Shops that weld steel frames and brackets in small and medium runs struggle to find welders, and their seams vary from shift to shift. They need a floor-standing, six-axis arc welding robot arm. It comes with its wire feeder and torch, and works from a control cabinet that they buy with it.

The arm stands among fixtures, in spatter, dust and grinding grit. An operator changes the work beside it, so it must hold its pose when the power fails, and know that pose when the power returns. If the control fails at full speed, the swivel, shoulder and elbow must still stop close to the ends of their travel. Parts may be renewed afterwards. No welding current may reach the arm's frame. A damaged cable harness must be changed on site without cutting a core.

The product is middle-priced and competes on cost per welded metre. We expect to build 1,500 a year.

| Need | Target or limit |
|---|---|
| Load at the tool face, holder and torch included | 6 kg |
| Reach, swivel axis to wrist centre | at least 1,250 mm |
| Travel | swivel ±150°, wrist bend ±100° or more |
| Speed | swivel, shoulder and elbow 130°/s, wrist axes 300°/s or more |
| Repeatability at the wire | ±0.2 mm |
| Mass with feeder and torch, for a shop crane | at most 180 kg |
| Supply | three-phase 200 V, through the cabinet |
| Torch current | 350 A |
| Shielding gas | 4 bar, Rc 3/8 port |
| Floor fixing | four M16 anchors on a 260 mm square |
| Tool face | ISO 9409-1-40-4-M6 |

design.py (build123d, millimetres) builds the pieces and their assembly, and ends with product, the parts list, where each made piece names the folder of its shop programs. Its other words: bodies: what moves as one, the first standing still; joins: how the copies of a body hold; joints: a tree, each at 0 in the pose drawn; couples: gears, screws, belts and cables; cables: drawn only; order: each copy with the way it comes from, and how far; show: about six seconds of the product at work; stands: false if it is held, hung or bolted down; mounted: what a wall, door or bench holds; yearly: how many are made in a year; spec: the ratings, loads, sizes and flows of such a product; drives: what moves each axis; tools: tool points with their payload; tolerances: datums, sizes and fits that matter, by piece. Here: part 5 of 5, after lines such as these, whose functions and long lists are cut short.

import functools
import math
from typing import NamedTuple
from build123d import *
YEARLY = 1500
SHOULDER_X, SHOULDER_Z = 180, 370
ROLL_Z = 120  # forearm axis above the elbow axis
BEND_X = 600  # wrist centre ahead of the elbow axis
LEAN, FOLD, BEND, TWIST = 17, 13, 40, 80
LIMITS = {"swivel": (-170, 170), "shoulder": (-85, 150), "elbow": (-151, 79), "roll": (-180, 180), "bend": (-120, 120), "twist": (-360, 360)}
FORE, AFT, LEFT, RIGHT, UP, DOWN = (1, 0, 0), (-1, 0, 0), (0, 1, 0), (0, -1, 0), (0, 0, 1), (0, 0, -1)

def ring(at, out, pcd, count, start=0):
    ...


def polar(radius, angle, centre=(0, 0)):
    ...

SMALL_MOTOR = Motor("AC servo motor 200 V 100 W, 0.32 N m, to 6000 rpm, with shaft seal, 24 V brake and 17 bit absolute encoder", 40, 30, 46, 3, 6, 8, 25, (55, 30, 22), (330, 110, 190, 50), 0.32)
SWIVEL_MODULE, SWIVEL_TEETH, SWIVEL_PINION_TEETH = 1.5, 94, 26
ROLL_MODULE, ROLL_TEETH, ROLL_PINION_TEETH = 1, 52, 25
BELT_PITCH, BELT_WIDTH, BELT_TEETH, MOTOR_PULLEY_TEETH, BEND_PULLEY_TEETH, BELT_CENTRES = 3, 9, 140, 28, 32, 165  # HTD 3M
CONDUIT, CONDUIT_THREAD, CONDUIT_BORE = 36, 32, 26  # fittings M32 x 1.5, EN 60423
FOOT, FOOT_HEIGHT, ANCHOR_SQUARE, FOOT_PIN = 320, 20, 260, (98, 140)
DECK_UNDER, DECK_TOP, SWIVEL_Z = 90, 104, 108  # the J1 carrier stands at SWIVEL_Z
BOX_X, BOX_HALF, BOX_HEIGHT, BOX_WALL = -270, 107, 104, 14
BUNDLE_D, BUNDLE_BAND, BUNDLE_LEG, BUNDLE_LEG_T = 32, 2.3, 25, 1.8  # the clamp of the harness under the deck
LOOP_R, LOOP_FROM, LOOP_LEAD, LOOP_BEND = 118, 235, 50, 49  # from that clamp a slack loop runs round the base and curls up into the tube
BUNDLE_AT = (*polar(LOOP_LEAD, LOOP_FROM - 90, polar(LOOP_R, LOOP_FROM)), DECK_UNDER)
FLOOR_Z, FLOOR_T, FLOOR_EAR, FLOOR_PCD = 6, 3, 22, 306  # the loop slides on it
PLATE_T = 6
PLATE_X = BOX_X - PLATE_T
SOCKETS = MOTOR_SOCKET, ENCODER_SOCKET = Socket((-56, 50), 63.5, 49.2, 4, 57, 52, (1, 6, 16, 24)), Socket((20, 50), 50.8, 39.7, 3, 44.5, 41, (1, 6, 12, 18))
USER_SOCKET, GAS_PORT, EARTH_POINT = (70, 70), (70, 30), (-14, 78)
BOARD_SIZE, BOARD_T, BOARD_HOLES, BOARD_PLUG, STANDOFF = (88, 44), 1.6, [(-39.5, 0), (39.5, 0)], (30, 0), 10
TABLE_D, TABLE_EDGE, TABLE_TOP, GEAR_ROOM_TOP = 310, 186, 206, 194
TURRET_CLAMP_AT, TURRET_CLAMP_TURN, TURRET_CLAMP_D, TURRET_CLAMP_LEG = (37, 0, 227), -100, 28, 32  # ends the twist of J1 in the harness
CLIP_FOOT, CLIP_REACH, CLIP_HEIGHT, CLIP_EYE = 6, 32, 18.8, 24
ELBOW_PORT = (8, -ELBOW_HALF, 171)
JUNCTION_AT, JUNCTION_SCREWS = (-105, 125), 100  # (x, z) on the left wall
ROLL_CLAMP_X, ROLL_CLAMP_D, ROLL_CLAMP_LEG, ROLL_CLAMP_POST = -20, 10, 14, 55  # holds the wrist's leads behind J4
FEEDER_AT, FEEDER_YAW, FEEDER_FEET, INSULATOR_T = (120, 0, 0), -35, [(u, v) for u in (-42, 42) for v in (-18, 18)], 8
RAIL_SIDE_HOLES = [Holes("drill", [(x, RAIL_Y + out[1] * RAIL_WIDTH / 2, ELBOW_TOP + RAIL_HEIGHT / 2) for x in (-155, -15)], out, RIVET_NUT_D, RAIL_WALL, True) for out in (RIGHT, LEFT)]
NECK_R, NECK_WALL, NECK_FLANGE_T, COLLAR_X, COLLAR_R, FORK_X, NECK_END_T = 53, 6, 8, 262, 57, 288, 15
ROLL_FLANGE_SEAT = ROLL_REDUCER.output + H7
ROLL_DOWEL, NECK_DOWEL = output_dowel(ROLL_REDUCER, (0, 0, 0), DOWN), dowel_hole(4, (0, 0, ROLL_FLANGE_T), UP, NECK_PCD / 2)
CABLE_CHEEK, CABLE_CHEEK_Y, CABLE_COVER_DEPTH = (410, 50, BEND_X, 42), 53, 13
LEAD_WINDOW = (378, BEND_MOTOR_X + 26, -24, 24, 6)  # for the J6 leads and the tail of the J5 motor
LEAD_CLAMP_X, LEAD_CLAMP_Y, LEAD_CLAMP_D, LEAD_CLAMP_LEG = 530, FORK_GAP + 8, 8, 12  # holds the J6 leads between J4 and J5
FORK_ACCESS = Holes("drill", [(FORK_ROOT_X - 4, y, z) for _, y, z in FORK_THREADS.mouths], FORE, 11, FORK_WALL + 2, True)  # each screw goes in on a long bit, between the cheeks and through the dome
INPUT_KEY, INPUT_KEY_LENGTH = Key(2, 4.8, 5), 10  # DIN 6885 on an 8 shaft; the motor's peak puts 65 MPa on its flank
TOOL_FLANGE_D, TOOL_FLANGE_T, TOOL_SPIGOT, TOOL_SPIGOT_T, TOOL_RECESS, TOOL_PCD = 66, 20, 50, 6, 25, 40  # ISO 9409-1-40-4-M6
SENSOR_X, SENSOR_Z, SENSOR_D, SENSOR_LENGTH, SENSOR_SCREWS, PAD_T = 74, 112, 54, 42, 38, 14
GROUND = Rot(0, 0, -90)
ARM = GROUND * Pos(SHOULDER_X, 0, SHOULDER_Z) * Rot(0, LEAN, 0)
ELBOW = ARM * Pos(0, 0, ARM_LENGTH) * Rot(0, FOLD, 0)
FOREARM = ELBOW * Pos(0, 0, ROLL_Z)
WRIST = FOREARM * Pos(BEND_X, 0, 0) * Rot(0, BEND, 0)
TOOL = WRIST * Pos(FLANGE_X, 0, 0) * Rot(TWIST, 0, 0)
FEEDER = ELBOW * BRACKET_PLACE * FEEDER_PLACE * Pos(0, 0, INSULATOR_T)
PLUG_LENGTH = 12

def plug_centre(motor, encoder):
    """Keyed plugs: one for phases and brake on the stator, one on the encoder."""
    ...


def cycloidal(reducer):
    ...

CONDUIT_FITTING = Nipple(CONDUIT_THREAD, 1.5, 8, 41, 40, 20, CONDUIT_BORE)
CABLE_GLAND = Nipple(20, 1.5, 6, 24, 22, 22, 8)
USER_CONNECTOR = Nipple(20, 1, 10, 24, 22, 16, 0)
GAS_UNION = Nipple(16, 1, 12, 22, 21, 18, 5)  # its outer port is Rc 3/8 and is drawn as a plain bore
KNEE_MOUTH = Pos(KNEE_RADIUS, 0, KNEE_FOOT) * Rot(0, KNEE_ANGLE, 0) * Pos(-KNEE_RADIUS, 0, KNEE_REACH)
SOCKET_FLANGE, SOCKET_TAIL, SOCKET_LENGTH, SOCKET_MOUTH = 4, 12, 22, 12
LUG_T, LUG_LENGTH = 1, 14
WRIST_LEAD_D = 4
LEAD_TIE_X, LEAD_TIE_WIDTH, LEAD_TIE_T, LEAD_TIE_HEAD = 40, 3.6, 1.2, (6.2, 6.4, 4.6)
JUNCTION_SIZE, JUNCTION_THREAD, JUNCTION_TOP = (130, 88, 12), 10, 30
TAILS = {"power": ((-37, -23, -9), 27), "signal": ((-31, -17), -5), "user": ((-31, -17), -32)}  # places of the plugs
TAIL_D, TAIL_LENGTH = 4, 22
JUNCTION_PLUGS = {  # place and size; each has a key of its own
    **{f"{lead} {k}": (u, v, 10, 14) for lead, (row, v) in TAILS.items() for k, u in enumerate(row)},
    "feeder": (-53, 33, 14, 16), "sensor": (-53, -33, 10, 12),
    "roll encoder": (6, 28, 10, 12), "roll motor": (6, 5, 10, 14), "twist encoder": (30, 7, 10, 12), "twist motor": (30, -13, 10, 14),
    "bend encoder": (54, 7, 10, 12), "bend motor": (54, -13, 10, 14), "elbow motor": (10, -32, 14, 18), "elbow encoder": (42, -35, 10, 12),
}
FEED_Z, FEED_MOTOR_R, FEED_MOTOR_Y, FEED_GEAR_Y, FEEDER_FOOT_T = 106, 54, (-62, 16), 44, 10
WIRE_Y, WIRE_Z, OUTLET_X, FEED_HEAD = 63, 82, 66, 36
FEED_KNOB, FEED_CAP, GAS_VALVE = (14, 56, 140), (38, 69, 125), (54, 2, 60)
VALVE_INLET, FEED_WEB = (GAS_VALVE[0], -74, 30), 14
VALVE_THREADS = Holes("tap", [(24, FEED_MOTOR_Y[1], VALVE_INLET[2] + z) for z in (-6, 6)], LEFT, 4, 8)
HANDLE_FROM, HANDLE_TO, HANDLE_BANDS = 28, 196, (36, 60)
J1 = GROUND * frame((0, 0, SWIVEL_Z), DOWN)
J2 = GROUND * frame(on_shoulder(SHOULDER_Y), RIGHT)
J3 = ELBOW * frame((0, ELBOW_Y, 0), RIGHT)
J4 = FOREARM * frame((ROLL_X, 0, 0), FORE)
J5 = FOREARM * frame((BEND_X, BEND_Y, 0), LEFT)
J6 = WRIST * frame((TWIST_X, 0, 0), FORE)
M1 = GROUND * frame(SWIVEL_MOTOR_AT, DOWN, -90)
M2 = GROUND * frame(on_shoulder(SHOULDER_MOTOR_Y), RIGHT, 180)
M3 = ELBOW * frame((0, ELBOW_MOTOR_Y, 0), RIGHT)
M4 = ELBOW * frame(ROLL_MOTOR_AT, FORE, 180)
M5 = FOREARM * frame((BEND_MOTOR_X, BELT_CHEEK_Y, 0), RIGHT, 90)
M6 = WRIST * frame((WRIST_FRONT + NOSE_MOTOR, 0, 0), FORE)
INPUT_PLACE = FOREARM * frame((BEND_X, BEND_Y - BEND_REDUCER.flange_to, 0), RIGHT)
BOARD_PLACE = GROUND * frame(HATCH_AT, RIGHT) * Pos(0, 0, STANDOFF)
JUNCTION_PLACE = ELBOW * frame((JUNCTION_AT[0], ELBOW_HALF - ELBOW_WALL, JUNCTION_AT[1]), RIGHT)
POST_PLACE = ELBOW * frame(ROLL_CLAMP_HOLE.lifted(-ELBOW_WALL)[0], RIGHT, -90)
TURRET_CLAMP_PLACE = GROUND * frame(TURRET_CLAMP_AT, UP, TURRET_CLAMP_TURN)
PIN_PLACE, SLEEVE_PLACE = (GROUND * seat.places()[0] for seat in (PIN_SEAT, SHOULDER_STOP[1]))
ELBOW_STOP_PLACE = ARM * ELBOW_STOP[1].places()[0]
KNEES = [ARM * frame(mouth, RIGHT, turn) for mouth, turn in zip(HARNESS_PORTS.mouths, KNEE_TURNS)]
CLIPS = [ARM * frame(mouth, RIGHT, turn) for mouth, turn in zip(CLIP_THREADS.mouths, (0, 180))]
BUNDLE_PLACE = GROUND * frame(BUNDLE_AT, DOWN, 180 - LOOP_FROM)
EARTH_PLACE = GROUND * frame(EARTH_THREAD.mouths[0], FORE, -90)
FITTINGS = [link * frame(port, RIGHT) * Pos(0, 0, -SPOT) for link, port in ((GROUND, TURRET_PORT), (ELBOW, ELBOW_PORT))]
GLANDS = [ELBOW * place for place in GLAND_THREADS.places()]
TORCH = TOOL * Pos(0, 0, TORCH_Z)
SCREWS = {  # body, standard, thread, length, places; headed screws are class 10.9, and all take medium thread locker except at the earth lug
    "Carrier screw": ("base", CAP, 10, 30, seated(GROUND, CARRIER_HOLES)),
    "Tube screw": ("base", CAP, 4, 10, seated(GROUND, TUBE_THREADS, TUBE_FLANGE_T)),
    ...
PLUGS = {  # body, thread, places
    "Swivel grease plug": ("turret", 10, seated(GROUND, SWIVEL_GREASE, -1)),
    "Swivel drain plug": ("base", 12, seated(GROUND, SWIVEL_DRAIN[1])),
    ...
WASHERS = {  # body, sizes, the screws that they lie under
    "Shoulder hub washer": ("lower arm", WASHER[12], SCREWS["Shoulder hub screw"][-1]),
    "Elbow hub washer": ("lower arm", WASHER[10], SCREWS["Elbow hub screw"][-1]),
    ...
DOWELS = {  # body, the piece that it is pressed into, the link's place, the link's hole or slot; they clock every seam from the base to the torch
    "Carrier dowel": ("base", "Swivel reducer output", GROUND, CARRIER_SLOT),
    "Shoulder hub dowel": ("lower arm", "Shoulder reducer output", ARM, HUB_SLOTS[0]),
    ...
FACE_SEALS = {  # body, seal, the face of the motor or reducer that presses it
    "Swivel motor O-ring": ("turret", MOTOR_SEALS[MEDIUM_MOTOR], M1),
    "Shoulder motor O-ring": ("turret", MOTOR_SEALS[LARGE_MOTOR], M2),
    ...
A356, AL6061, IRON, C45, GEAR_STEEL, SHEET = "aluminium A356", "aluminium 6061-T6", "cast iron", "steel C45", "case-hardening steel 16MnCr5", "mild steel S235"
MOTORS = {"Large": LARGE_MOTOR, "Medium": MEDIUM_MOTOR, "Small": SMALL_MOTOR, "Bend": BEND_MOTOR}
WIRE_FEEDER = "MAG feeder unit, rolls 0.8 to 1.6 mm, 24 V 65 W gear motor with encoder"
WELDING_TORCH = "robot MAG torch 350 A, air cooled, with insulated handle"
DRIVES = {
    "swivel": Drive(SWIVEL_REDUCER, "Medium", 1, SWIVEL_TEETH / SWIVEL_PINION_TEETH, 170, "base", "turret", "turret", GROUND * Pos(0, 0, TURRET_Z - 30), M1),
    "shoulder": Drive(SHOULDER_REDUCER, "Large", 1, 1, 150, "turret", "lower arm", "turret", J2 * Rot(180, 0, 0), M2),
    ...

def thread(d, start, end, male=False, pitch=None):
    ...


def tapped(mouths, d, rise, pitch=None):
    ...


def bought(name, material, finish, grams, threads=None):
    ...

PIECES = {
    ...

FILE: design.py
    "Parallel key": bought(f"parallel key DIN6885 A {INPUT_KEY.width} x {INPUT_KEY.width} x {INPUT_KEY_LENGTH}, steel C45", C45, "bright steel", 0.3),
    "Timing belt": {**bought(f"timing belt round-tooth 3 mm, 9 wide, endless, {BELT_PITCH * BELT_TEETH} long, {BELT_TEETH} teeth", "rubber", "black rubber", 8), "flexible": True},
    "Shock sensor": bought("torch shock sensor, 24 V, normally closed", "aluminium", "black rubber", 320,
                           tapped(ring((0, 0, 0), UP, SENSOR_SCREWS, 2), 6, 12) + tapped(ring((0, 0, SENSOR_LENGTH), UP, SENSOR_SCREWS, 2), 6, -12)),
    "Torch handle": bought(WELDING_TORCH, "brass", "black plastic", 380),
    "Torch band": bought(WELDING_TORCH, "stainless steel", "chrome", 10),
    "Torch neck": bought(WELDING_TORCH, "copper", "#2c3a46 plastic", 240),
    "Gas nozzle": bought(WELDING_TORCH, "copper", "copper", 90),
    "Contact tip": bought(WELDING_TORCH, "copper", "copper", 45),
    "Feeder frame": bought(WIRE_FEEDER, "aluminium", "dark grey paint", 900, tapped([(u, v, 0) for u, v in FEEDER_FEET], 6, FEEDER_FOOT_T)),
    "Feeder motor": bought(WIRE_FEEDER, "steel", "zinc steel", 1700),
    "Feeder head": bought(WIRE_FEEDER, "aluminium", "aluminium", 650),
    "Feeder knob": bought(WIRE_FEEDER, "PA6", "black plastic", 45),
    "Feeder cap": bought(WIRE_FEEDER, "PA6", "#b8323a plastic", 40),
    "Gas valve": bought("shielding gas solenoid valve 2/2, 24 V 4 W, with hose tail", "brass", "brass", 260,
                        [thread(4, *ends) for ends in zip(VALVE_THREADS.mouths, VALVE_THREADS.lifted(-VALVE_THREADS.depth))]),
}


def copies(*names):
    """Every copy of these screws, plugs or washers, and the only copy of any other piece."""
    sets = {**SCREWS, **PLUGS, **WASHERS}
    return [f"{name}-{k + 1}" for name in names for k in range(len(sets[name][-1]) if name in sets else 1)]


def motor_of(joint, *parts):
    drive = DRIVES[joint]
    return [f"{drive.size} motor {part}-{drive.copy}" for part in parts or ("stator", "rotor", "brake", "encoder")]


def reducer_of(joint, *parts):
    return [f"{joint.title()} reducer {part}-1" for part in parts or ("case", "output", "input")]


def pair(name):
    return [f"{name}-1", f"{name}-2"]


FEEDER_PARTS = copies("Feeder frame", "Feeder motor", "Feeder head", "Feeder knob", "Feeder cap")
TORCH_PARTS = copies("Torch handle", "Torch neck", "Gas nozzle", "Contact tip") + pair("Torch band")
GLAND_PARTS = [f"Cable gland-{k + 1}" for k in range(len(GLANDS))]
RIVET_NUTS = [f"Rivet nut-{k + 1}" for k in range(sum(len(holes.mouths) for holes in RAIL_SIDE_HOLES))]

BUSHES, SCREW_CAPS = ([f"{name}-{k + 1}" for k in range(len(FEEDER_FEET))] for name in ("Insulating bush", "Insulating cap"))
FORK_PLUGS = [f"Fork plug-{k + 1}" for k in range(len(FORK_ACCESS.mouths))]
BODIES = {
    "base": copies("Base", "Cable tube", "Tube O-ring", "Tube bush", "Connector plate", "Harness socket", "Encoder socket", "User socket", "Gas union", "Earth lug", "Battery hatch", "Battery board",
                   "Stop pin", "Pin buffer", "Bundle clamp", "Base floor") + pair("Standoff"),
    "turret": copies("Turret", "Swivel O-ring", "Shoulder O-ring", "Tube seal", "Turret clamp", "Motor hood", "Shoulder cap", "Conduit fitting", "Stop sleeve", "Stop buffer") + pair("Eye bolt"),
    "lower arm": copies("Lower arm", "Harness cover", "Elbow stop sleeve", "Elbow stop buffer") + pair("Conduit knee") + pair("Harness clip"),
    "elbow": copies("Elbow housing", "Elbow O-ring", "Elbow cap", "Elbow cover", "Junction block", "Feeder rail", "Feeder bracket", "Feeder insulator", "Gas valve",
                    "Roll O-ring", "Roll seal", "Clamp post", "Roll clamp") + ["Conduit fitting-2"] + GLAND_PARTS + RIVET_NUTS + BUSHES + SCREW_CAPS + pair("Spacer") + FEEDER_PARTS,
    "forearm": copies("Roll flange", "Cable guide", "Forearm neck", "Fork", "Belt cover", "Cable cover", "Motor plate", "Timing belt", "Input cap", "Trunnion", "Lead clamp", "Wrist bearing inner ring",
                      "Guide bush", "Lead bung", "Input seal") + pair("Input bearing outer ring") + FORK_PLUGS,
    "wrist": copies("Wrist body", "Wrist cover", "Wrist nose", "Wrist bearing outer ring", "Lead tie"),
    "tool": copies("Tool flange", "Torch bracket", "Shock sensor", "Torch clamp", "Clamp cap") + TORCH_PARTS,
    "swivel input": [], "swivel rotor": copies("Swivel pinion"), "shoulder rotor": [], "elbow rotor": [],
    "roll input": copies("Roll gear"), "roll rotor": copies("Roll pinion"),
    "bend input": copies("Input shaft", "Parallel key", "Bend pulley") + pair("Input bearing inner ring"), "bend rotor": copies("Motor pulley"), "twist rotor": [],
}
for fastener, (its_body, *_) in {**SCREWS, **PLUGS, **WASHERS, **DOWELS, **FACE_SEALS}.items():
    BODIES[its_body] += copies(fastener)
for its_joint, its_drive in DRIVES.items():
    BODIES[its_drive.carries] += motor_of(its_joint, "stator", "brake", "encoder") + reducer_of(its_joint, "case")
    BODIES[its_drive.moves if its_drive.carries == its_drive.on else its_drive.on] += reducer_of(its_joint, "output")
    BODIES[f"{its_joint} rotor"] += motor_of(its_joint, "rotor")
    BODIES[f"{its_joint} rotor" if its_drive.first_stage == 1 else f"{its_joint} input"] += reducer_of(its_joint, "input")


# ---------------------------------------------------------------- joints and drives
def point(place, at=(0, 0, 0)):
    return list((place * Pos(at)).position)


def move(place, way):
    return list((place * Pos(way)).position - place.position)


def heading(place, way=UP):
    return list(Vector(move(place, way)).normalized())


def hinge(name, on, moves, place):
    return {"name": name, "type": "hinge", "on": on, "moves": moves, "at": point(place), "axis": heading(place)}


def joints():
    drawn = {"shoulder": LEAN, "elbow": FOLD, "bend": BEND, "twist": TWIST}
    for joint, drive in DRIVES.items():
        yield {**hinge(joint, drive.on, drive.moves, drive.place), "range": [end - drawn.get(joint, 0) for end in LIMITS[joint]]}
        yield {**hinge(f"{joint} rotor", drive.carries, f"{joint} rotor", drive.motor_place), "axis": heading(drive.place)}
        if drive.first_stage != 1:
            yield hinge(f"{joint} input", drive.carries, f"{joint} input", drive.place)


def reducer_couples():
    """With the case held, a cycloidal reducer turns with its input and a strain wave reducer against it."""
    for joint, drive in DRIVES.items():
        sense = (1 if cycloidal(drive.reducer) else -1) * (1 if drive.carries == drive.on else -1)
        yield {"follows": f"{joint} rotor" if drive.first_stage == 1 else f"{joint} input", "drive": joint, "ratio": sense * drive.reducer.ratio,
               "between": reducer_of(joint, "input", "output"), "unit": True}


def ratings():
    """What motor and gearing give, or what the reducer bears if that is less."""
    for joint, drive in DRIVES.items():
        torque = MOTORS[drive.size].torque * drive.first_stage * drive.reducer.ratio * (0.8 if cycloidal(drive.reducer) else 0.7)
        yield {"joint": joint, "by": motor_of(joint, "stator", "rotor"), "rated": int(min(torque, drive.reducer.rated)), "peak": int(min(3 * torque, drive.reducer.peak)),
               "speed": drive.speed, "brake": True}


# ---------------------------------------------------------------- cables
def run(body, place, *stations):
    return [[body, point(place, at), heading(place, way)] for at, way in stations]


def cable(d, finish, *runs):
    return {"d": d, "finish": finish, "through": [station for stations in runs for station in stations]}


def laced(stations, offset):
    """The stations of a lead in a bundle: it starts at that offset from the middle, and keeps its side through every bend."""
    offset, before, lead = Vector(offset), Vector(stations[0][2]), []
    for body, at, way in stations:
        ahead = Vector(way)
        offset, before = offset - (before + ahead) * (offset.dot(ahead) / (1 + before.dot(ahead))), ahead
        lead.append([body, list(Vector(at) + offset), way])
    return lead


def into_plug(joint, encoder, way):
    """The last station of a lead; way is in the motor's frame."""
    drive = DRIVES[joint]
    motor = MOTORS[drive.size]
    return run(drive.carries, drive.motor_place, (plug_centre(motor, encoder) - Vector(way) * (PLUG_LENGTH / 2 if way[2] else motor.square / 16), way))


LEADS = {  # diameter, and place round the bundle in the base's clamp and in the turret's
    "swivel motor": (9, 150), "swivel encoder": (6, 110), "shoulder motor": (11, 62, 95), "shoulder encoder": (6, 14, 40),
    "power": (13, 213, 205), "gas": (6, 261, 265), "signal": (10, 300, 312), "user": (7, 343, 4),
}
LANES = {"power": (-5.5, 0), "signal": (7, 0), "user": (1.5, 8), "gas": (1.5, -8)}  # side by side in the conduits and the arm's clips


def swivel_loop():
    """From the clamp under the deck down to the floor, round the base and up the tube. With 0.95 m loose and greased between the clamps, J1 twists the leads 180 degrees a metre, half their rating"""
    def on_circle(radius, angle, z, slope, centre=(0, 0)):
        return (*polar(radius, angle, centre), z), (*polar(1, angle + 90), slope)

    high, low, curl = DECK_UNDER - BUNDLE_BAND - BUNDLE_D / 2, FLOOR_Z + BUNDLE_D / 2, DECK_TOP - LOOP_BEND
    heights = ((high - 4, -0.15), (low + 14, -0.2), (low, 0), (low, 0), (curl - 16, 0.22))
    return run("base", GROUND, ((*BUNDLE_AT[:2], high), (*polar(1, LOOP_FROM + 90), 0)),
               *[on_circle(LOOP_R, LOOP_FROM + 65 * k, z, slope) for k, (z, slope) in enumerate(heights)],
               *[on_circle(LOOP_BEND, angle, z, slope, (-LOOP_BEND, LOOP_BEND)) for angle, z, slope in ((210, curl - 3, 0.12), (270, curl, 0))],
               ((0, 0, DECK_TOP), UP)) + run("turret", GROUND, ((0, 0, TABLE_TOP + 3), UP))


def up_the_tube(start, lead, tail=SOCKET_TAIL):
    """From the connector plate through the slack loop of J1."""
    d, angle, *_ = LEADS[lead]
    down, inward = polar((BUNDLE_D - d) / 2, angle)
    return run("base", GROUND, ((BOX_X + tail, *start), FORE)) + laced(swivel_loop(), move(BUNDLE_PLACE, (inward, 0, down)))


def into_the_pedestal(start, lead, tail=SOCKET_TAIL):
    d, _, angle = LEADS[lead]
    x, y = polar((TURRET_CLAMP_D - d) / 2, angle)
    return up_the_tube(start, lead, tail) + run("turret", TURRET_CLAMP_PLACE, ((-y, 0, BUNDLE_BAND + TURRET_CLAMP_D / 2 - x), LEFT))


def at_junction(plug, way=UP):
    return run("elbow", JUNCTION_PLACE, ((*JUNCTION_PLUGS[plug][:2], JUNCTION_TOP), way))


# Each conduit bows out over its hub, in the arm's middle plane. It keeps a radius of 108 from J2 -70 to 140 and from J3 -100 to 79,
# and comes down to 98 and 81 at the limits: it is of the strip-wound kind that flexes to 75, and its thickest lead needs 39.
def shoulder_loop():
    return (run("turret", FITTINGS[0], ((0, 0, CONDUIT_FITTING.length), UP))
            + run("lower arm", ARM, ((-26, -206, -105), (0.3, -0.6, 0.75)), ((5, -251, 37), (0.05, 0.05, 1)))
            + run("lower arm", KNEES[0] * KNEE_MOUTH, ((0, 0, 0), DOWN)))


def elbow_loop():
    return (run("lower arm", KNEES[1] * KNEE_MOUTH, ((0, 0, 0), UP))
            + run("lower arm", ARM, ((25, -268, 593), (0.25, -0.15, 0.95)), ((43, -217, 732), (0, 0.75, 0.65)))
            + run("elbow", FITTINGS[1], ((0, 0, CONDUIT_FITTING.length), DOWN)))


def to_the_elbow(start, lead, tail=SOCKET_TAIL):
    """From the connector plate through J1, the pedestal, both conduits and the lower arm into the elbow housing."""
    eye = (0, CLIP_REACH, CLIP_HEIGHT)
    middle = (run("turret", FITTINGS[0], ((0, 0, -12), UP)) + shoulder_loop() + run("lower arm", KNEES[0], ((0, 0, -3), (-0.2, 0, -1)))
              + run("lower arm", CLIPS[0], (eye, LEFT)) + run("lower arm", CLIPS[1], (eye, RIGHT))
              + run("lower arm", KNEES[1], ((0, 0, -3), (0.2, 0, 1))) + elbow_loop() + run("elbow", FITTINGS[1], ((0, 0, -2), DOWN)))
    return into_the_pedestal(start, lead, tail) + laced(middle, move(FITTINGS[0], (*LANES[lead], 0)))


COIL_R, COIL_X, COIL_PITCH, COIL_QUARTERS, COIL_LEAD = 34, 166, 16, 14, 52


def roll_coil():
    """Between the clamp behind J4 and the bung the wrist's leads are 1 m long. Most of that lies in the neck as a loose coil, which J4 winds or unwinds by half a turn"""
    def on_coil(x, radius, angle, ahead, outward=0, around=1):
        return (x, *polar(radius, angle)), (ahead, *polar(outward, angle, polar(around, angle + 90)))

    end, last = COIL_X + COIL_PITCH * COIL_QUARTERS / 4, 90 * COIL_QUARTERS
    turns = [on_coil(COIL_X + COIL_PITCH * k / 4, COIL_R, 90 * k, COIL_PITCH / (2 * math.pi * COIL_R)) for k in range(COIL_QUARTERS + 1)]
    return run("elbow", ELBOW, ((ROLL_CLAMP_X, 0, ROLL_Z), FORE)) + run(
        "forearm", FOREARM, ((COIL_X - COIL_LEAD, 0, 0), FORE), on_coil(COIL_X - 15, 20, -70, 0.6, 0.7, 0.5), *turns,
        on_coil(end + 15, 20, last + 70, 0.6, -0.7, 0.5), ((end + COIL_LEAD, 0, 0), FORE), ((FORK_X, 0, 0), FORE))


SLACK_R, SLACK_REAR, SLACK_FRONT, SLACK_Z, SLACK_SIDE = 16, -12, 54, 41, 18


def wrist_slack(encoder):
    """From the trunnion each J6 lead lies in a loose, greased loop over the motor, on its plug's side, and ends under the tie. J5 twists it over 0.42 m or more, from the clamp in the cheek"""
    hand, plug_y = 1 if encoder else -1, plug_centre(SMALL_MOTOR, encoder).X
    lap = [(SLACK_FRONT, -90), (SLACK_FRONT, 0), (SLACK_FRONT, 90), (SLACK_REAR, 90), (SLACK_REAR, 180), (SLACK_REAR, -90)]
    if encoder:
        stations, turns = [((-6, SLACK_SIDE, 22), UP)], (lap[1:] + lap[:3])[::-1]
    else:
        stations, turns = [((-14, 0, 8), (0, -1, 0.8)), ((10, -SLACK_SIDE, SLACK_Z - SLACK_R), FORE)], lap
    for k, (end, angle) in enumerate(turns):
        (x, z), (ahead, rise) = polar(SLACK_R, angle, (end, SLACK_Z)), polar(1, angle - 90 * hand)
        y = hand * SLACK_SIDE + (plug_y - hand * SLACK_SIDE) * k / (len(turns) - 1)
        stations.append(((x, y, z), (ahead, 0, rise)))
    return run("wrist", WRIST, *stations, ((LEAD_TIE_X, plug_y, (SMALL_MOTOR.square + WRIST_LEAD_D) / 2), AFT if encoder else FORE))


def motor_leads(encoder):
    """One lead from the base or the junction block to each motor: for phases and brake, or for the encoder"""
    hand, finish = (1, "green plastic") if encoder else (-1, "orange plastic")
    y, z = SOCKETS[encoder].at
    kind = "encoder" if encoder else "motor"
    yield cable(LEADS[f"swivel {kind}"][0], finish, up_the_tube((y + 7, z + 10), f"swivel {kind}"), into_plug("swivel", encoder, DOWN))  # laced to the bundle at the tube's mouth
    yield cable(LEADS[f"shoulder {kind}"][0], finish, into_the_pedestal((y + 7, z - 10), f"shoulder {kind}"),
                run("turret", GROUND, ((130, 2 + 5 * hand, 270), (1, -0.05, 0.7)), *[((SHOULDER_X - 12.5, 50, SHOULDER_Z - 57), LEFT)] * encoder), into_plug("shoulder", encoder, DOWN))
    yield cable(5 if encoder else 8, finish, at_junction(f"elbow {kind}"),
                run("elbow", ELBOW, ((-42 + 10 * hand, -12 + 8 * hand, 72), (1, 0, -0.5)), ((10 * hand, 24, 45), LEFT)), into_plug("elbow", encoder, DOWN))
    yield cable(4, finish, at_junction(f"roll {kind}"), into_plug("roll", encoder, UP))
    for joint, lane in (("bend", 1), ("twist", -1)):
        through_roll = at_junction(f"{joint} {kind}") + laced(roll_coil(), move(ELBOW, (0, 2 * lane, 2 * hand)))
        if joint == "bend":
            yield cable(WRIST_LEAD_D, finish, through_roll, into_plug(joint, encoder, RIGHT))
            continue
        under_cover = CABLE_CHEEK_Y + 4
        yield cable(WRIST_LEAD_D, finish, through_roll,
                    run("forearm", FOREARM, ((LEAD_WINDOW[0] + 4, 40, 3 * hand), (1, 1, 0)), ((LEAD_WINDOW[0] + 34, under_cover, 3 * hand), FORE),
                        ((LEAD_CLAMP_X - 34, under_cover, 2 * hand), FORE), ((LEAD_CLAMP_X, LEAD_CLAMP_Y + BUNDLE_BAND + LEAD_CLAMP_D / 2, 2 * hand), FORE),
                        ((LEAD_CLAMP_X + 34, under_cover, 2 * hand), FORE), ((BEND_X - 18, under_cover, 3 * hand), FORE), ((BEND_X - 3, 43, 3 * hand), RIGHT)),
                    wrist_slack(encoder), into_plug(joint, encoder, DOWN if encoder else UP))


def cables():
    yield cable(CONDUIT, "stainless steel", shoulder_loop())
    yield cable(CONDUIT, "stainless steel", elbow_loop())
    # torch cable: wire liner, welding current and gas; it hangs outside, so a program must not wind it round the wrist
    yield cable(30, "black rubber", run("elbow", FEEDER, ((OUTLET_X, WIRE_Y + 3, WIRE_Z), FORE)),
                run("elbow", GROUND, ((695, -160, 1159), (0.3, -0.6, -0.75)), ((771, -260, 964), (0.45, -0.25, -0.85))),
                run("forearm", GROUND, ((886, -275, 794), (0.6, 0.2, -0.75)), ((990, -205, 664), (0.35, 0.4, -0.85))), run("tool", TORCH, ((HANDLE_FROM, 0, 0), FORE)))
    # lead of the shock sensor, in its sleeve
    yield cable(5, "grey plastic", at_junction("sensor"), run("elbow", GLANDS[2], ((0, 0, 0), UP), ((0, 0, CABLE_GLAND.length), UP)))
    yield cable(20, "black rubber", run("elbow", GLANDS[2], ((0, 0, CABLE_GLAND.length), UP)), run("elbow", GROUND, ((135, 55, 1120), (-0.8, 0.15, -0.6)), ((92, 68, 1000), (-0.05, 0, -1))),
                run("elbow", GROUND, ((135, 55, 735), (0.4, -0.05, -0.9))), run("forearm", GROUND, ((496, -10, 451), (0.9, -0.2, -0.3))),
                run("tool", TOOL, ((SENSOR_X + SENSOR_LENGTH - 11, -SENSOR_D / 2, SENSOR_Z), LEFT)))
    # power, encoder and welding control lines to the junction block, and the gas hose beside them
    for lead, (y, z), tail in (("power", MOTOR_SOCKET.at, SOCKET_TAIL), ("signal", ENCODER_SOCKET.at, SOCKET_TAIL), ("user", USER_SOCKET, USER_CONNECTOR.reach - PLATE_T)):
        row, v = TAILS[lead]
        middle, rise, parting = sum(row) / len(row), JUNCTION_AT[1] + v - ELBOW_PORT[2], JUNCTION_TOP + TAIL_LENGTH
        yield cable(LEADS[lead][0], "grey plastic", to_the_elbow((y - 4, z), lead, tail),
                    run("elbow", ELBOW, ((-42, -28, ELBOW_PORT[2] + 0.3 * rise), (-1, 0, rise / 100)), ((-86, -28, ELBOW_PORT[2] + 0.75 * rise), (-1, 0, rise / 100))),
                    run("elbow", JUNCTION_PLACE, ((middle, v, parting), DOWN)))
        for k, u in enumerate(row):
            yield cable(TAIL_D, "grey plastic", run("elbow", JUNCTION_PLACE, ((middle + (u - middle) * 0.3, v, parting), DOWN)), at_junction(f"{lead} {k}", DOWN))
    yield cable(LEADS["gas"][0], "black rubber", to_the_elbow(GAS_PORT, "gas", GAS_UNION.reach - PLATE_T),
                run("elbow", ELBOW, ((-36, -44, 172), (-1, 0, 0.2))), run("elbow", GLANDS[0], ((0, 0, -20), UP), ((0, 0, CABLE_GLAND.length), UP)),
                run("elbow", ELBOW, ((-232, -34, 230), UP), ((-190, -45, 322), (1, -0.4, 0.5))), run("elbow", FEEDER, ((VALVE_INLET[0] + 5, *VALVE_INLET[1:]), LEFT)))
    # gas from the valve to the torch socket
    yield cable(6, "black rubber", run("elbow", FEEDER, ((VALVE_INLET[0] + 5, FEED_MOTOR_Y[1], VALVE_INLET[2]), LEFT), ((OUTLET_X - 12, WIRE_Y + 3, WIRE_Z - 18), UP)))
    # feeder motor, its encoder and the gas valve
    yield cable(7, "black rubber", at_junction("feeder"), run("elbow", GLANDS[1], ((0, 0, 0), UP), ((0, 0, CABLE_GLAND.length), UP)),
                run("elbow", ELBOW, ((-238, 10, 235), (0, -0.4, 1))), run("elbow", FEEDER, ((-30, -138, 50), (0, -0.1, 1)), ((-20, -80, 172), (0, 1, 0.5)), ((0, FEED_MOTOR_Y[1], FEED_Z + FEED_MOTOR_R + 4), (0, 1, -0.2))))
    yield cable(5, "black rubber", run("elbow", FEEDER, ((0, FEED_MOTOR_Y[0], FEED_Z), RIGHT), ((14, -112, 84), (0.4, 0, -1)), ((50, -70, 62), (0.4, 1, 0.1)), ((GAS_VALVE[0] + 10, GAS_VALVE[1] - 14, GAS_VALVE[2]), LEFT)))
    for encoder in (False, True):
        yield from motor_leads(encoder)
    # encoder cells to the encoder socket, with a loop that lets the hatch come 100 out
    yield cable(3, "red plastic", run("base", BOARD_PLACE, ((*BOARD_PLUG, BOARD_T), UP)),
                run("base", GROUND, ((-156, 72, 44), (1, 0, -0.4)), ((-134, 54, 30), (0, -1, -0.4)), ((-165, 36, 20), AFT), ((BOX_X + SOCKET_TAIL, ENCODER_SOCKET.at[0] + 15, ENCODER_SOCKET.at[1]), AFT)))
    # protective earth
    yield cable(3, "yellow plastic", run("base", EARTH_PLACE, ((LUG_LENGTH, 0, 2.6), (1, 0, 1)), ((26, -14, 30), RIGHT)), run("base", GROUND, ((BOX_X + SOCKET_TAIL, MOTOR_SOCKET.at[0] + 14, MOTOR_SOCKET.at[1]), AFT)))


# ---------------------------------------------------------------- order of assembly
def put(names, place=None, way=UP, travel=80):
    step = {"put": [names] if isinstance(names, str) else names}
    return step if place is None else {**step, "from": heading(place, way), "travel": travel}


def fit(name, place=None, way=UP, travel=80):
    return put(copies(name), place, way, travel)


def drive_in(*names):
    sets = {**SCREWS, **PLUGS}
    return [fit(name, sets[name][-1][0], UP, SCREWS[name][3] + 5 if name in SCREWS else 15) for name in names]


def one_by_one(name):
    return [put(copy, place, UP, 20) for copy, place in zip(copies(name), SCREWS[name][-1])]


def group(name, *steps):
    return {"group": name, "steps": list(steps)}


def bearing(use, copy=1):
    return [f"{use} bearing {part} ring-{copy}" for part in ("inner", "outer")]


def with_o_ring(name, parts, o_ring, *steps):
    return group(name, put(parts), *steps, {**fit(o_ring), "in_place": "opened"})  # it is endless, and is stretched into its groove


def hard_stop(where, place, post, buffer):
    return fit(post, place), fit(buffer, place, UP, 90), fit(f"{where} stop washer", place), *drive_in(f"{where} stop screw")


# The harness comes finished and tested on the connector plate, and is fed in from there with its plugs first: up the tube, then line by line through both conduits,
# the gas hose last, before the covers are shut. Its clamps and clips open, and it is drawn out the same way. The wrist's leads go into the neck coiled, as it is fitted.
ORDER = [
    fit("Base"), *hard_stop("Base", PIN_PLACE, "Stop pin", "Pin buffer"), *drive_in("Stop pin screw", "Swivel drain plug"), fit("Carrier O-ring", GROUND),
    with_o_ring("swivel reducer", reducer_of("swivel"), "Swivel O-ring", fit("Carrier dowel", J1)),
    group("turret", fit("Turret"), put("@swivel reducer", J1), *drive_in("Swivel case screw"), fit("Tube seal", GROUND)),
    put("@turret", GROUND), *drive_in("Carrier screw"),
    with_o_ring("cable tube", "Cable tube-1", "Tube O-ring"), put("@cable tube", GROUND, DOWN, 230), *drive_in("Tube screw"), fit("Tube bush", GROUND),
    {**fit("Turret clamp"), "path": [move(GROUND, way) for way in ((0, 0, 1), (-12, 0, 0), (0, 0, 60))]}, *drive_in("Turret clamp screw"),
    group("swivel motor", put(motor_of("swivel")), fit("Swivel pinion", M1), *drive_in("Swivel pinion screw")),
    fit("Swivel motor O-ring", GROUND), put("@swivel motor", GROUND, UP, 120), *drive_in("Swivel motor screw", "Swivel grease plug"),
    with_o_ring("shoulder reducer", reducer_of("shoulder"), "Shoulder O-ring", fit("Shoulder hub dowel", J2)),
    put("@shoulder reducer", J2), *drive_in("Shoulder case screw", "Shoulder grease plug"),
    fit("Shoulder motor O-ring", M2, DOWN, 130), put(motor_of("shoulder"), M2, DOWN, 130), *drive_in("Shoulder motor screw", "Shoulder shaft screw"),
    fit("Conduit fitting", J2), *hard_stop("Shoulder", SLEEVE_PLACE, "Stop sleeve", "Stop buffer"), put(pair("Eye bolt"), GROUND),
    group("lower arm", fit("Lower arm"), put(copies("Shoulder hub O-ring", "Elbow hub O-ring"), J2, DOWN)),
    put("@lower arm", J2), fit("Shoulder hub washer", J2), *drive_in("Shoulder hub screw"),
    group("elbow stop", fit("Elbow stop sleeve"), fit("Elbow stop buffer", ELBOW_STOP_PLACE, DOWN)), put("@elbow stop", ELBOW_STOP_PLACE), *drive_in("Elbow stop screw"),
    with_o_ring("elbow reducer", reducer_of("elbow"), "Elbow O-ring", fit("Elbow hub dowel", J3)), with_o_ring("roll unit", reducer_of("roll"), "Roll O-ring"),
    group("roll reducer", put("@roll unit"), fit("Roll gear", J4, DOWN), *drive_in("Roll gear screw")),
    group("roll motor", put(motor_of("roll")), fit("Roll pinion", M4), *drive_in("Roll pinion screw")),
    group("roll flange", fit("Roll flange"), fit("Cable guide", J4, UP, 110), put(copies("Guide bush", "Roll dowel", "Roll flange O-ring"), J4, DOWN, 110), fit("Neck dowel", J4)),
    group("roll clamp", fit("Clamp post"), fit("Roll clamp", POST_PLACE), *drive_in("Roll clamp screw")),
    group("elbow", fit("Elbow housing"), put("@elbow reducer", J3), *drive_in("Elbow case screw", "Elbow grease plug"),
          fit("Elbow motor O-ring", M3, DOWN, 170), put(motor_of("elbow"), M3, DOWN, 170), *drive_in("Elbow motor screw", "Elbow shaft screw"),
          fit("Roll seal", J4), put("@roll reducer", J4), *drive_in("Roll case screw"),
          fit("Roll motor O-ring", M4, DOWN, 240), put("@roll motor", M4, DOWN, 240), *drive_in("Roll motor screw"),
          put("@roll flange", J4, UP, 100), *drive_in("Roll output screw", "Roll grease plug"), put("Conduit fitting-2", J3),
          put("@roll clamp", ELBOW, AFT, 180), *drive_in("Post screw"), fit("Junction block", ELBOW, AFT, 160), *drive_in("Junction screw")),
    put("@elbow", J3, DOWN), fit("Elbow hub washer", J3), *drive_in("Elbow hub screw", "Hub grease plug"),
    group("bend input", fit("Input cap"), fit("Input seal", INPUT_PLACE), put(bearing("Input", 1), INPUT_PLACE, DOWN), put(bearing("Input", 2), INPUT_PLACE),
          fit("Input shaft", INPUT_PLACE, DOWN), fit("Parallel key", INPUT_PLACE, FORE), fit("Bend pulley", INPUT_PLACE), *one_by_one("Bend pulley screw")),
    group("bend motor", put(motor_of("bend")), fit("Motor plate", M5), *drive_in("Bend motor screw"), fit("Motor pulley", M5), *one_by_one("Motor pulley screw")),
    group("twist reducer", put(reducer_of("twist")), fit("Twist O-ring", J6, DOWN)),
    group("nose", fit("Wrist nose"), put("@twist reducer", J6), *drive_in("Twist case screw"),
          fit("Twist motor O-ring", M6, DOWN), put(motor_of("twist"), M6, DOWN), *drive_in("Twist motor screw", "Twist shaft screw", "Twist grease plug")),
    group("tool flange", fit("Tool flange"), fit("Twist dowel", J6, DOWN), fit("Dowel", J6)),
    group("neck", fit("Forearm neck"), fit("Lead bung", FOREARM, FORE)),
    put("@neck", J4), fit("Neck screw", J4, UP, 200),
    group("fork", fit("Fork"), fit("Fork dowel", FOREARM, AFT)), put("@fork", J4), fit("Fork screw", J4, UP, 400), put(FORK_PLUGS, J4, UP, 30),
    fit("Wrist body", FOREARM, FORE, 150), fit("Bend dowel", INPUT_PLACE), put(reducer_of("bend"), INPUT_PLACE), fit("Bend O-ring", INPUT_PLACE), put("@bend input", INPUT_PLACE),
    *drive_in("Bend case screw", "Bend output screw", "Bend shaft screw", "Bend grease plug"),
    put(bearing("Wrist"), J5), fit("Trunnion", J5), *drive_in("Trunnion screw"), fit("Lead clamp", J5), *drive_in("Lead clamp screw"),
    put("@bend motor", M5, UP, 130), {**fit("Timing belt"), "in_place": "wound"},  # it is endless, and is slipped over the pulleys with the motor slid in
    *drive_in("Motor plate screw"),
    put("@nose", J6, UP, 100), *drive_in("Nose screw"), put("@tool flange", J6), *drive_in("Flange screw"),
    group("connector plate", fit("Connector plate"), put(copies("Harness socket", "Encoder socket", "User socket", "Gas union"), GROUND, AFT),
          *drive_in("Socket screw", "Encoder socket screw"), fit("Earth lug", EARTH_PLACE), fit("Earth washer", EARTH_PLACE), *drive_in("Earth screw")),
    put("@connector plate", GROUND, AFT), *drive_in("Plate screw"),
    {**fit("Bundle clamp"), "path": [move(BUNDLE_PLACE, way) for way in ((0, 0, 5), (15, 0, 0), (0, 0, 100))]}, *drive_in("Bundle screw"), fit("Base floor", GROUND, DOWN), *drive_in("Floor screw"),
    group("battery hatch", fit("Battery hatch"), put(pair("Standoff"), BOARD_PLACE), fit("Battery board", BOARD_PLACE), *drive_in("Board screw")),
    put("@battery hatch", GROUND, LEFT), *drive_in("Hatch screw"),
    fit("Motor hood", GROUND, UP, 230), *drive_in("Hood screw"), fit("Shoulder cap", GROUND, LEFT, 100), *drive_in("Shoulder cap screw"),
    *[{"put": [copy], "path": [move(place, way) for way in ((0, 0, 6), (0, -CLIP_REACH, 0), (0, 0, 80))]} for copy, place in zip(pair("Harness clip"), CLIPS)], *drive_in("Clip screw"),
    group("harness cover", fit("Harness cover"), put(pair("Conduit knee"), J2)), put("@harness cover", J2), *drive_in("Harness cover screw"),
    fit("Elbow cap", ELBOW, LEFT), *drive_in("Elbow cap screw"),
    group("elbow cover", fit("Elbow cover"), put(GLAND_PARTS, ELBOW, AFT)), put("@elbow cover", ELBOW, AFT), *drive_in("Elbow cover screw"),
    fit("Belt cover", FOREARM, RIGHT), *drive_in("Belt cover screw"), fit("Cable cover", FOREARM, LEFT), *drive_in("Cable cover screw"),
    {**fit("Lead tie"), "in_place": "tied"}, fit("Wrist cover", WRIST), *drive_in("Wrist cover screw"),
    group("feeder rail", fit("Feeder rail"), put(RIVET_NUTS[:2], ELBOW, RIGHT), put(RIVET_NUTS[2:], ELBOW, LEFT)),
    group("feeder", fit("Feeder bracket"), fit("Feeder insulator", FEEDER), put(FEEDER_PARTS, FEEDER),
          put(BUSHES, FEEDER, DOWN, 120), fit("Feeder washer", FEEDER, DOWN, 120), fit("Feeder screw", FEEDER, DOWN, 140),
          put(SCREW_CAPS, FEEDER, DOWN, 120), fit("Gas valve", FEEDER, FORE), *drive_in("Valve screw")),
    put("@feeder rail", ELBOW), *drive_in("Rail screw"), put("@feeder", ELBOW), *drive_in("Short bracket screw"),
    put("Spacer-1", ELBOW, AFT), put("Spacer-2", ELBOW, FORE), *drive_in("Long bracket screw"),
    fit("Torch bracket", J6), *drive_in("Holder screw"), fit("Sensor dowel", J6), fit("Shock sensor", J6), *drive_in("Sensor screw"),
    group("torch clamp", fit("Torch clamp"), fit("Clamp dowel", J6, DOWN), fit("Torch dowel", TOOL)),
    put("@torch clamp", J6), *drive_in("Clamp screw"), put(TORCH_PARTS, TOOL), fit("Clamp cap", TOOL), *drive_in("Clamp cap screw"),
]

product = {
    "name": "Six-axis arc welding robot, 6 kg",
    "yearly": YEARLY,
    "pieces": PIECES,
    "bodies": BODIES,
    "joins": [
        ["Tube seal-1", "Turret-1", "press"], ["Roll seal-1", "Elbow housing-1", "press"], ["Input seal-1", "Input cap-1", "press"], ["Cable guide-1", "Roll flange-1", "press"],
        ["Tube bush-1", "Cable tube-1", "press"], ["Guide bush-1", "Cable guide-1", "press"], ["Lead bung-1", "Forearm neck-1", "press"],
        *[[f"{name}-1", f"{piece}-1", "press"] for name, (_, piece, *_) in DOWELS.items()],
        *[[copy, "Input cap-1", "press"] for copy in pair("Input bearing outer ring")], ["Wrist bearing outer ring-1", "Wrist body-1", "press"],
        *[[cap, screw, "press"] for cap, screw in zip(SCREW_CAPS, copies("Feeder screw"))], *[[copy, "Fork-1", "press"] for copy in FORK_PLUGS],
        *[[copy, "Input shaft-1", "glue"] for copy in pair("Input bearing inner ring")],  # retaining compound, so no pressing force goes through the balls
        ["Torch handle-1", "Clamp cap-1", "clamp"], ["Lead tie-1", *motor_of("twist", "brake"), "tie"],
        *[[copy, "Feeder rail-1", "crimp"] for copy in RIVET_NUTS],  # the neck is upset into a collar behind the wall, and is drawn straight
    ],
    # The ranges are the controller's; J1 to J3 have buffered stops beyond them. It also keeps forearm and torch off base and floor,
    # and the feeder off the motor hood: J3 folds back to -135 with the lower arm upright, and a degree less for each degree that J2 leans back.
    "joints": list(joints()),

    "couples": [
        *reducer_couples(),
        {"follows": "swivel rotor", "drive": "swivel input", "ratio": -SWIVEL_TEETH / SWIVEL_PINION_TEETH, "between": ["Swivel pinion-1", "Swivel reducer input-1"]},
        {"follows": "roll rotor", "drive": "roll input", "ratio": -ROLL_TEETH / ROLL_PINION_TEETH, "between": ["Roll pinion-1", "Roll gear-1"]},
        {"follows": "bend rotor", "drive": "bend input", "between": ["Motor pulley-1", "Bend pulley-1"], "belt": "Timing belt-1"},
    ],
    "drives": list(ratings()),
    "tools": [{"on": "Tool flange-1", "at": point(TOOL), "payload_kg": 6}],
    # Rails, all from the cabinet. It has the breaker and the fuses, each amplifier trips on overload, and a two-channel stop chain cuts them and drops the brakes:
    #   200 V three-phase, one amplifier an axis: J1 and J3 4 A (12 peak), J2 9 A (27 peak, on two pins a phase), J4 to J6 1 A (3 peak)
    #   24 V 3 A: six brakes, each from its amplifier's brake output, in the motor's orange lead
    #   5 V 1 A: six encoders, each on its amplifier's serial input, by the green lead; 3.4 V from the two 3.6 V cells of the battery board while the cabinet is off
    #   24 V 5 A from the welder interface, at the user socket: feeder motor with encoder and gas valve, by the black lead from the junction block
    #   24 V stop input, at the user socket: shock sensor, by the sleeved lead from the junction block
    # J1 and J2 are wired straight from the harness socket (J2 on its 23 A pins, the others on 13 A pins) and the encoder socket;
    # everything above the shoulder by the three grey lines and the junction block, of whose 64 poles 24 serve motors and brakes, 24 encoders and 10 the user's lines.
    # Cores, mm2: J1 4 x 1 + 2; J2 4 x 1.5 + 2; power 4 x 1 for J3 and earth, 9 x 0.5 for the wrist, 8 x 0.25 for the brakes; signal 10 screened pairs of 0.14; user 2 x 0.75 + 8 x 0.14.
    # Earth: a lug on the bare inner face of the connector plate, which lies on bare iron, and a core in each orange lead to the motor's flange and its link.
    # Welding current (350 A) and wire reach the feeder's stud and inlet from the power source and the spool stand, whose leads are left out with them.
    "cables": list(cables()),
    "order": ORDER,
    # Seat and dowel of the roll flange meet the J4 unit at once, so the dowel's hole is placed from that seat
    "tolerances": {"Roll flange": {"general": "ISO 2768-mK", "datums": [[0, ROLL_FLANGE_SEAT / 2 - 3, 0], [0, ROLL_FLANGE_SEAT / 2, -1.5]],
                                   "features": [{"at": list(ROLL_DOWEL.lifted(-ROLL_DOWEL.depth / 2)[0]), "size": "H7", "position": 0.03}]}},
    "show": [
        {"move": {"swivel": -50, "shoulder": -25, "elbow": -15, "roll": 50, "bend": -70, "twist": -80}, "seconds": 1.4},  # lift clear while the work is changed
        {"move": {"swivel": -16, "shoulder": 5, "elbow": -6, "roll": -12, "bend": 4, "twist": -35}, "seconds": 1.3},  # down to the start of the seam
        {"move": {"swivel": 0, "shoulder": 0, "elbow": 0, "roll": 0, "bend": 0, "twist": 0}, "seconds": 1.2, "steady": True},  # weld
        {"move": {"swivel": 16, "shoulder": 5, "elbow": -6, "roll": 12, "bend": 4, "twist": 20}, "seconds": 1.2, "steady": True},
        {"move": {"swivel": 40, "shoulder": -17, "elbow": -13, "roll": 0, "bend": 52, "twist": -80}, "seconds": 1.2},  # to the nozzle cleaner
        {"move": {"swivel": 0, "shoulder": 0, "elbow": 0, "roll": 0, "bend": 0, "twist": 0}, "seconds": 1},
    ],
    "stands": False,
    "mounted": ["Base-1"],
    "spec": {"grams": 145000, "volts": 200, "mates": [["Tool flange-1", f"PCD {TOOL_PCD}"], ["Base-1", f"holes {ANCHOR_SQUARE}"]],
             "flows": [{"of": "shielding gas", "bar": 4, "bore": 4, "in": point(GROUND, (PLATE_X - 16, *GAS_PORT)), "out": point(GROUND, (PLATE_X + 10, *GAS_PORT))}]},
}
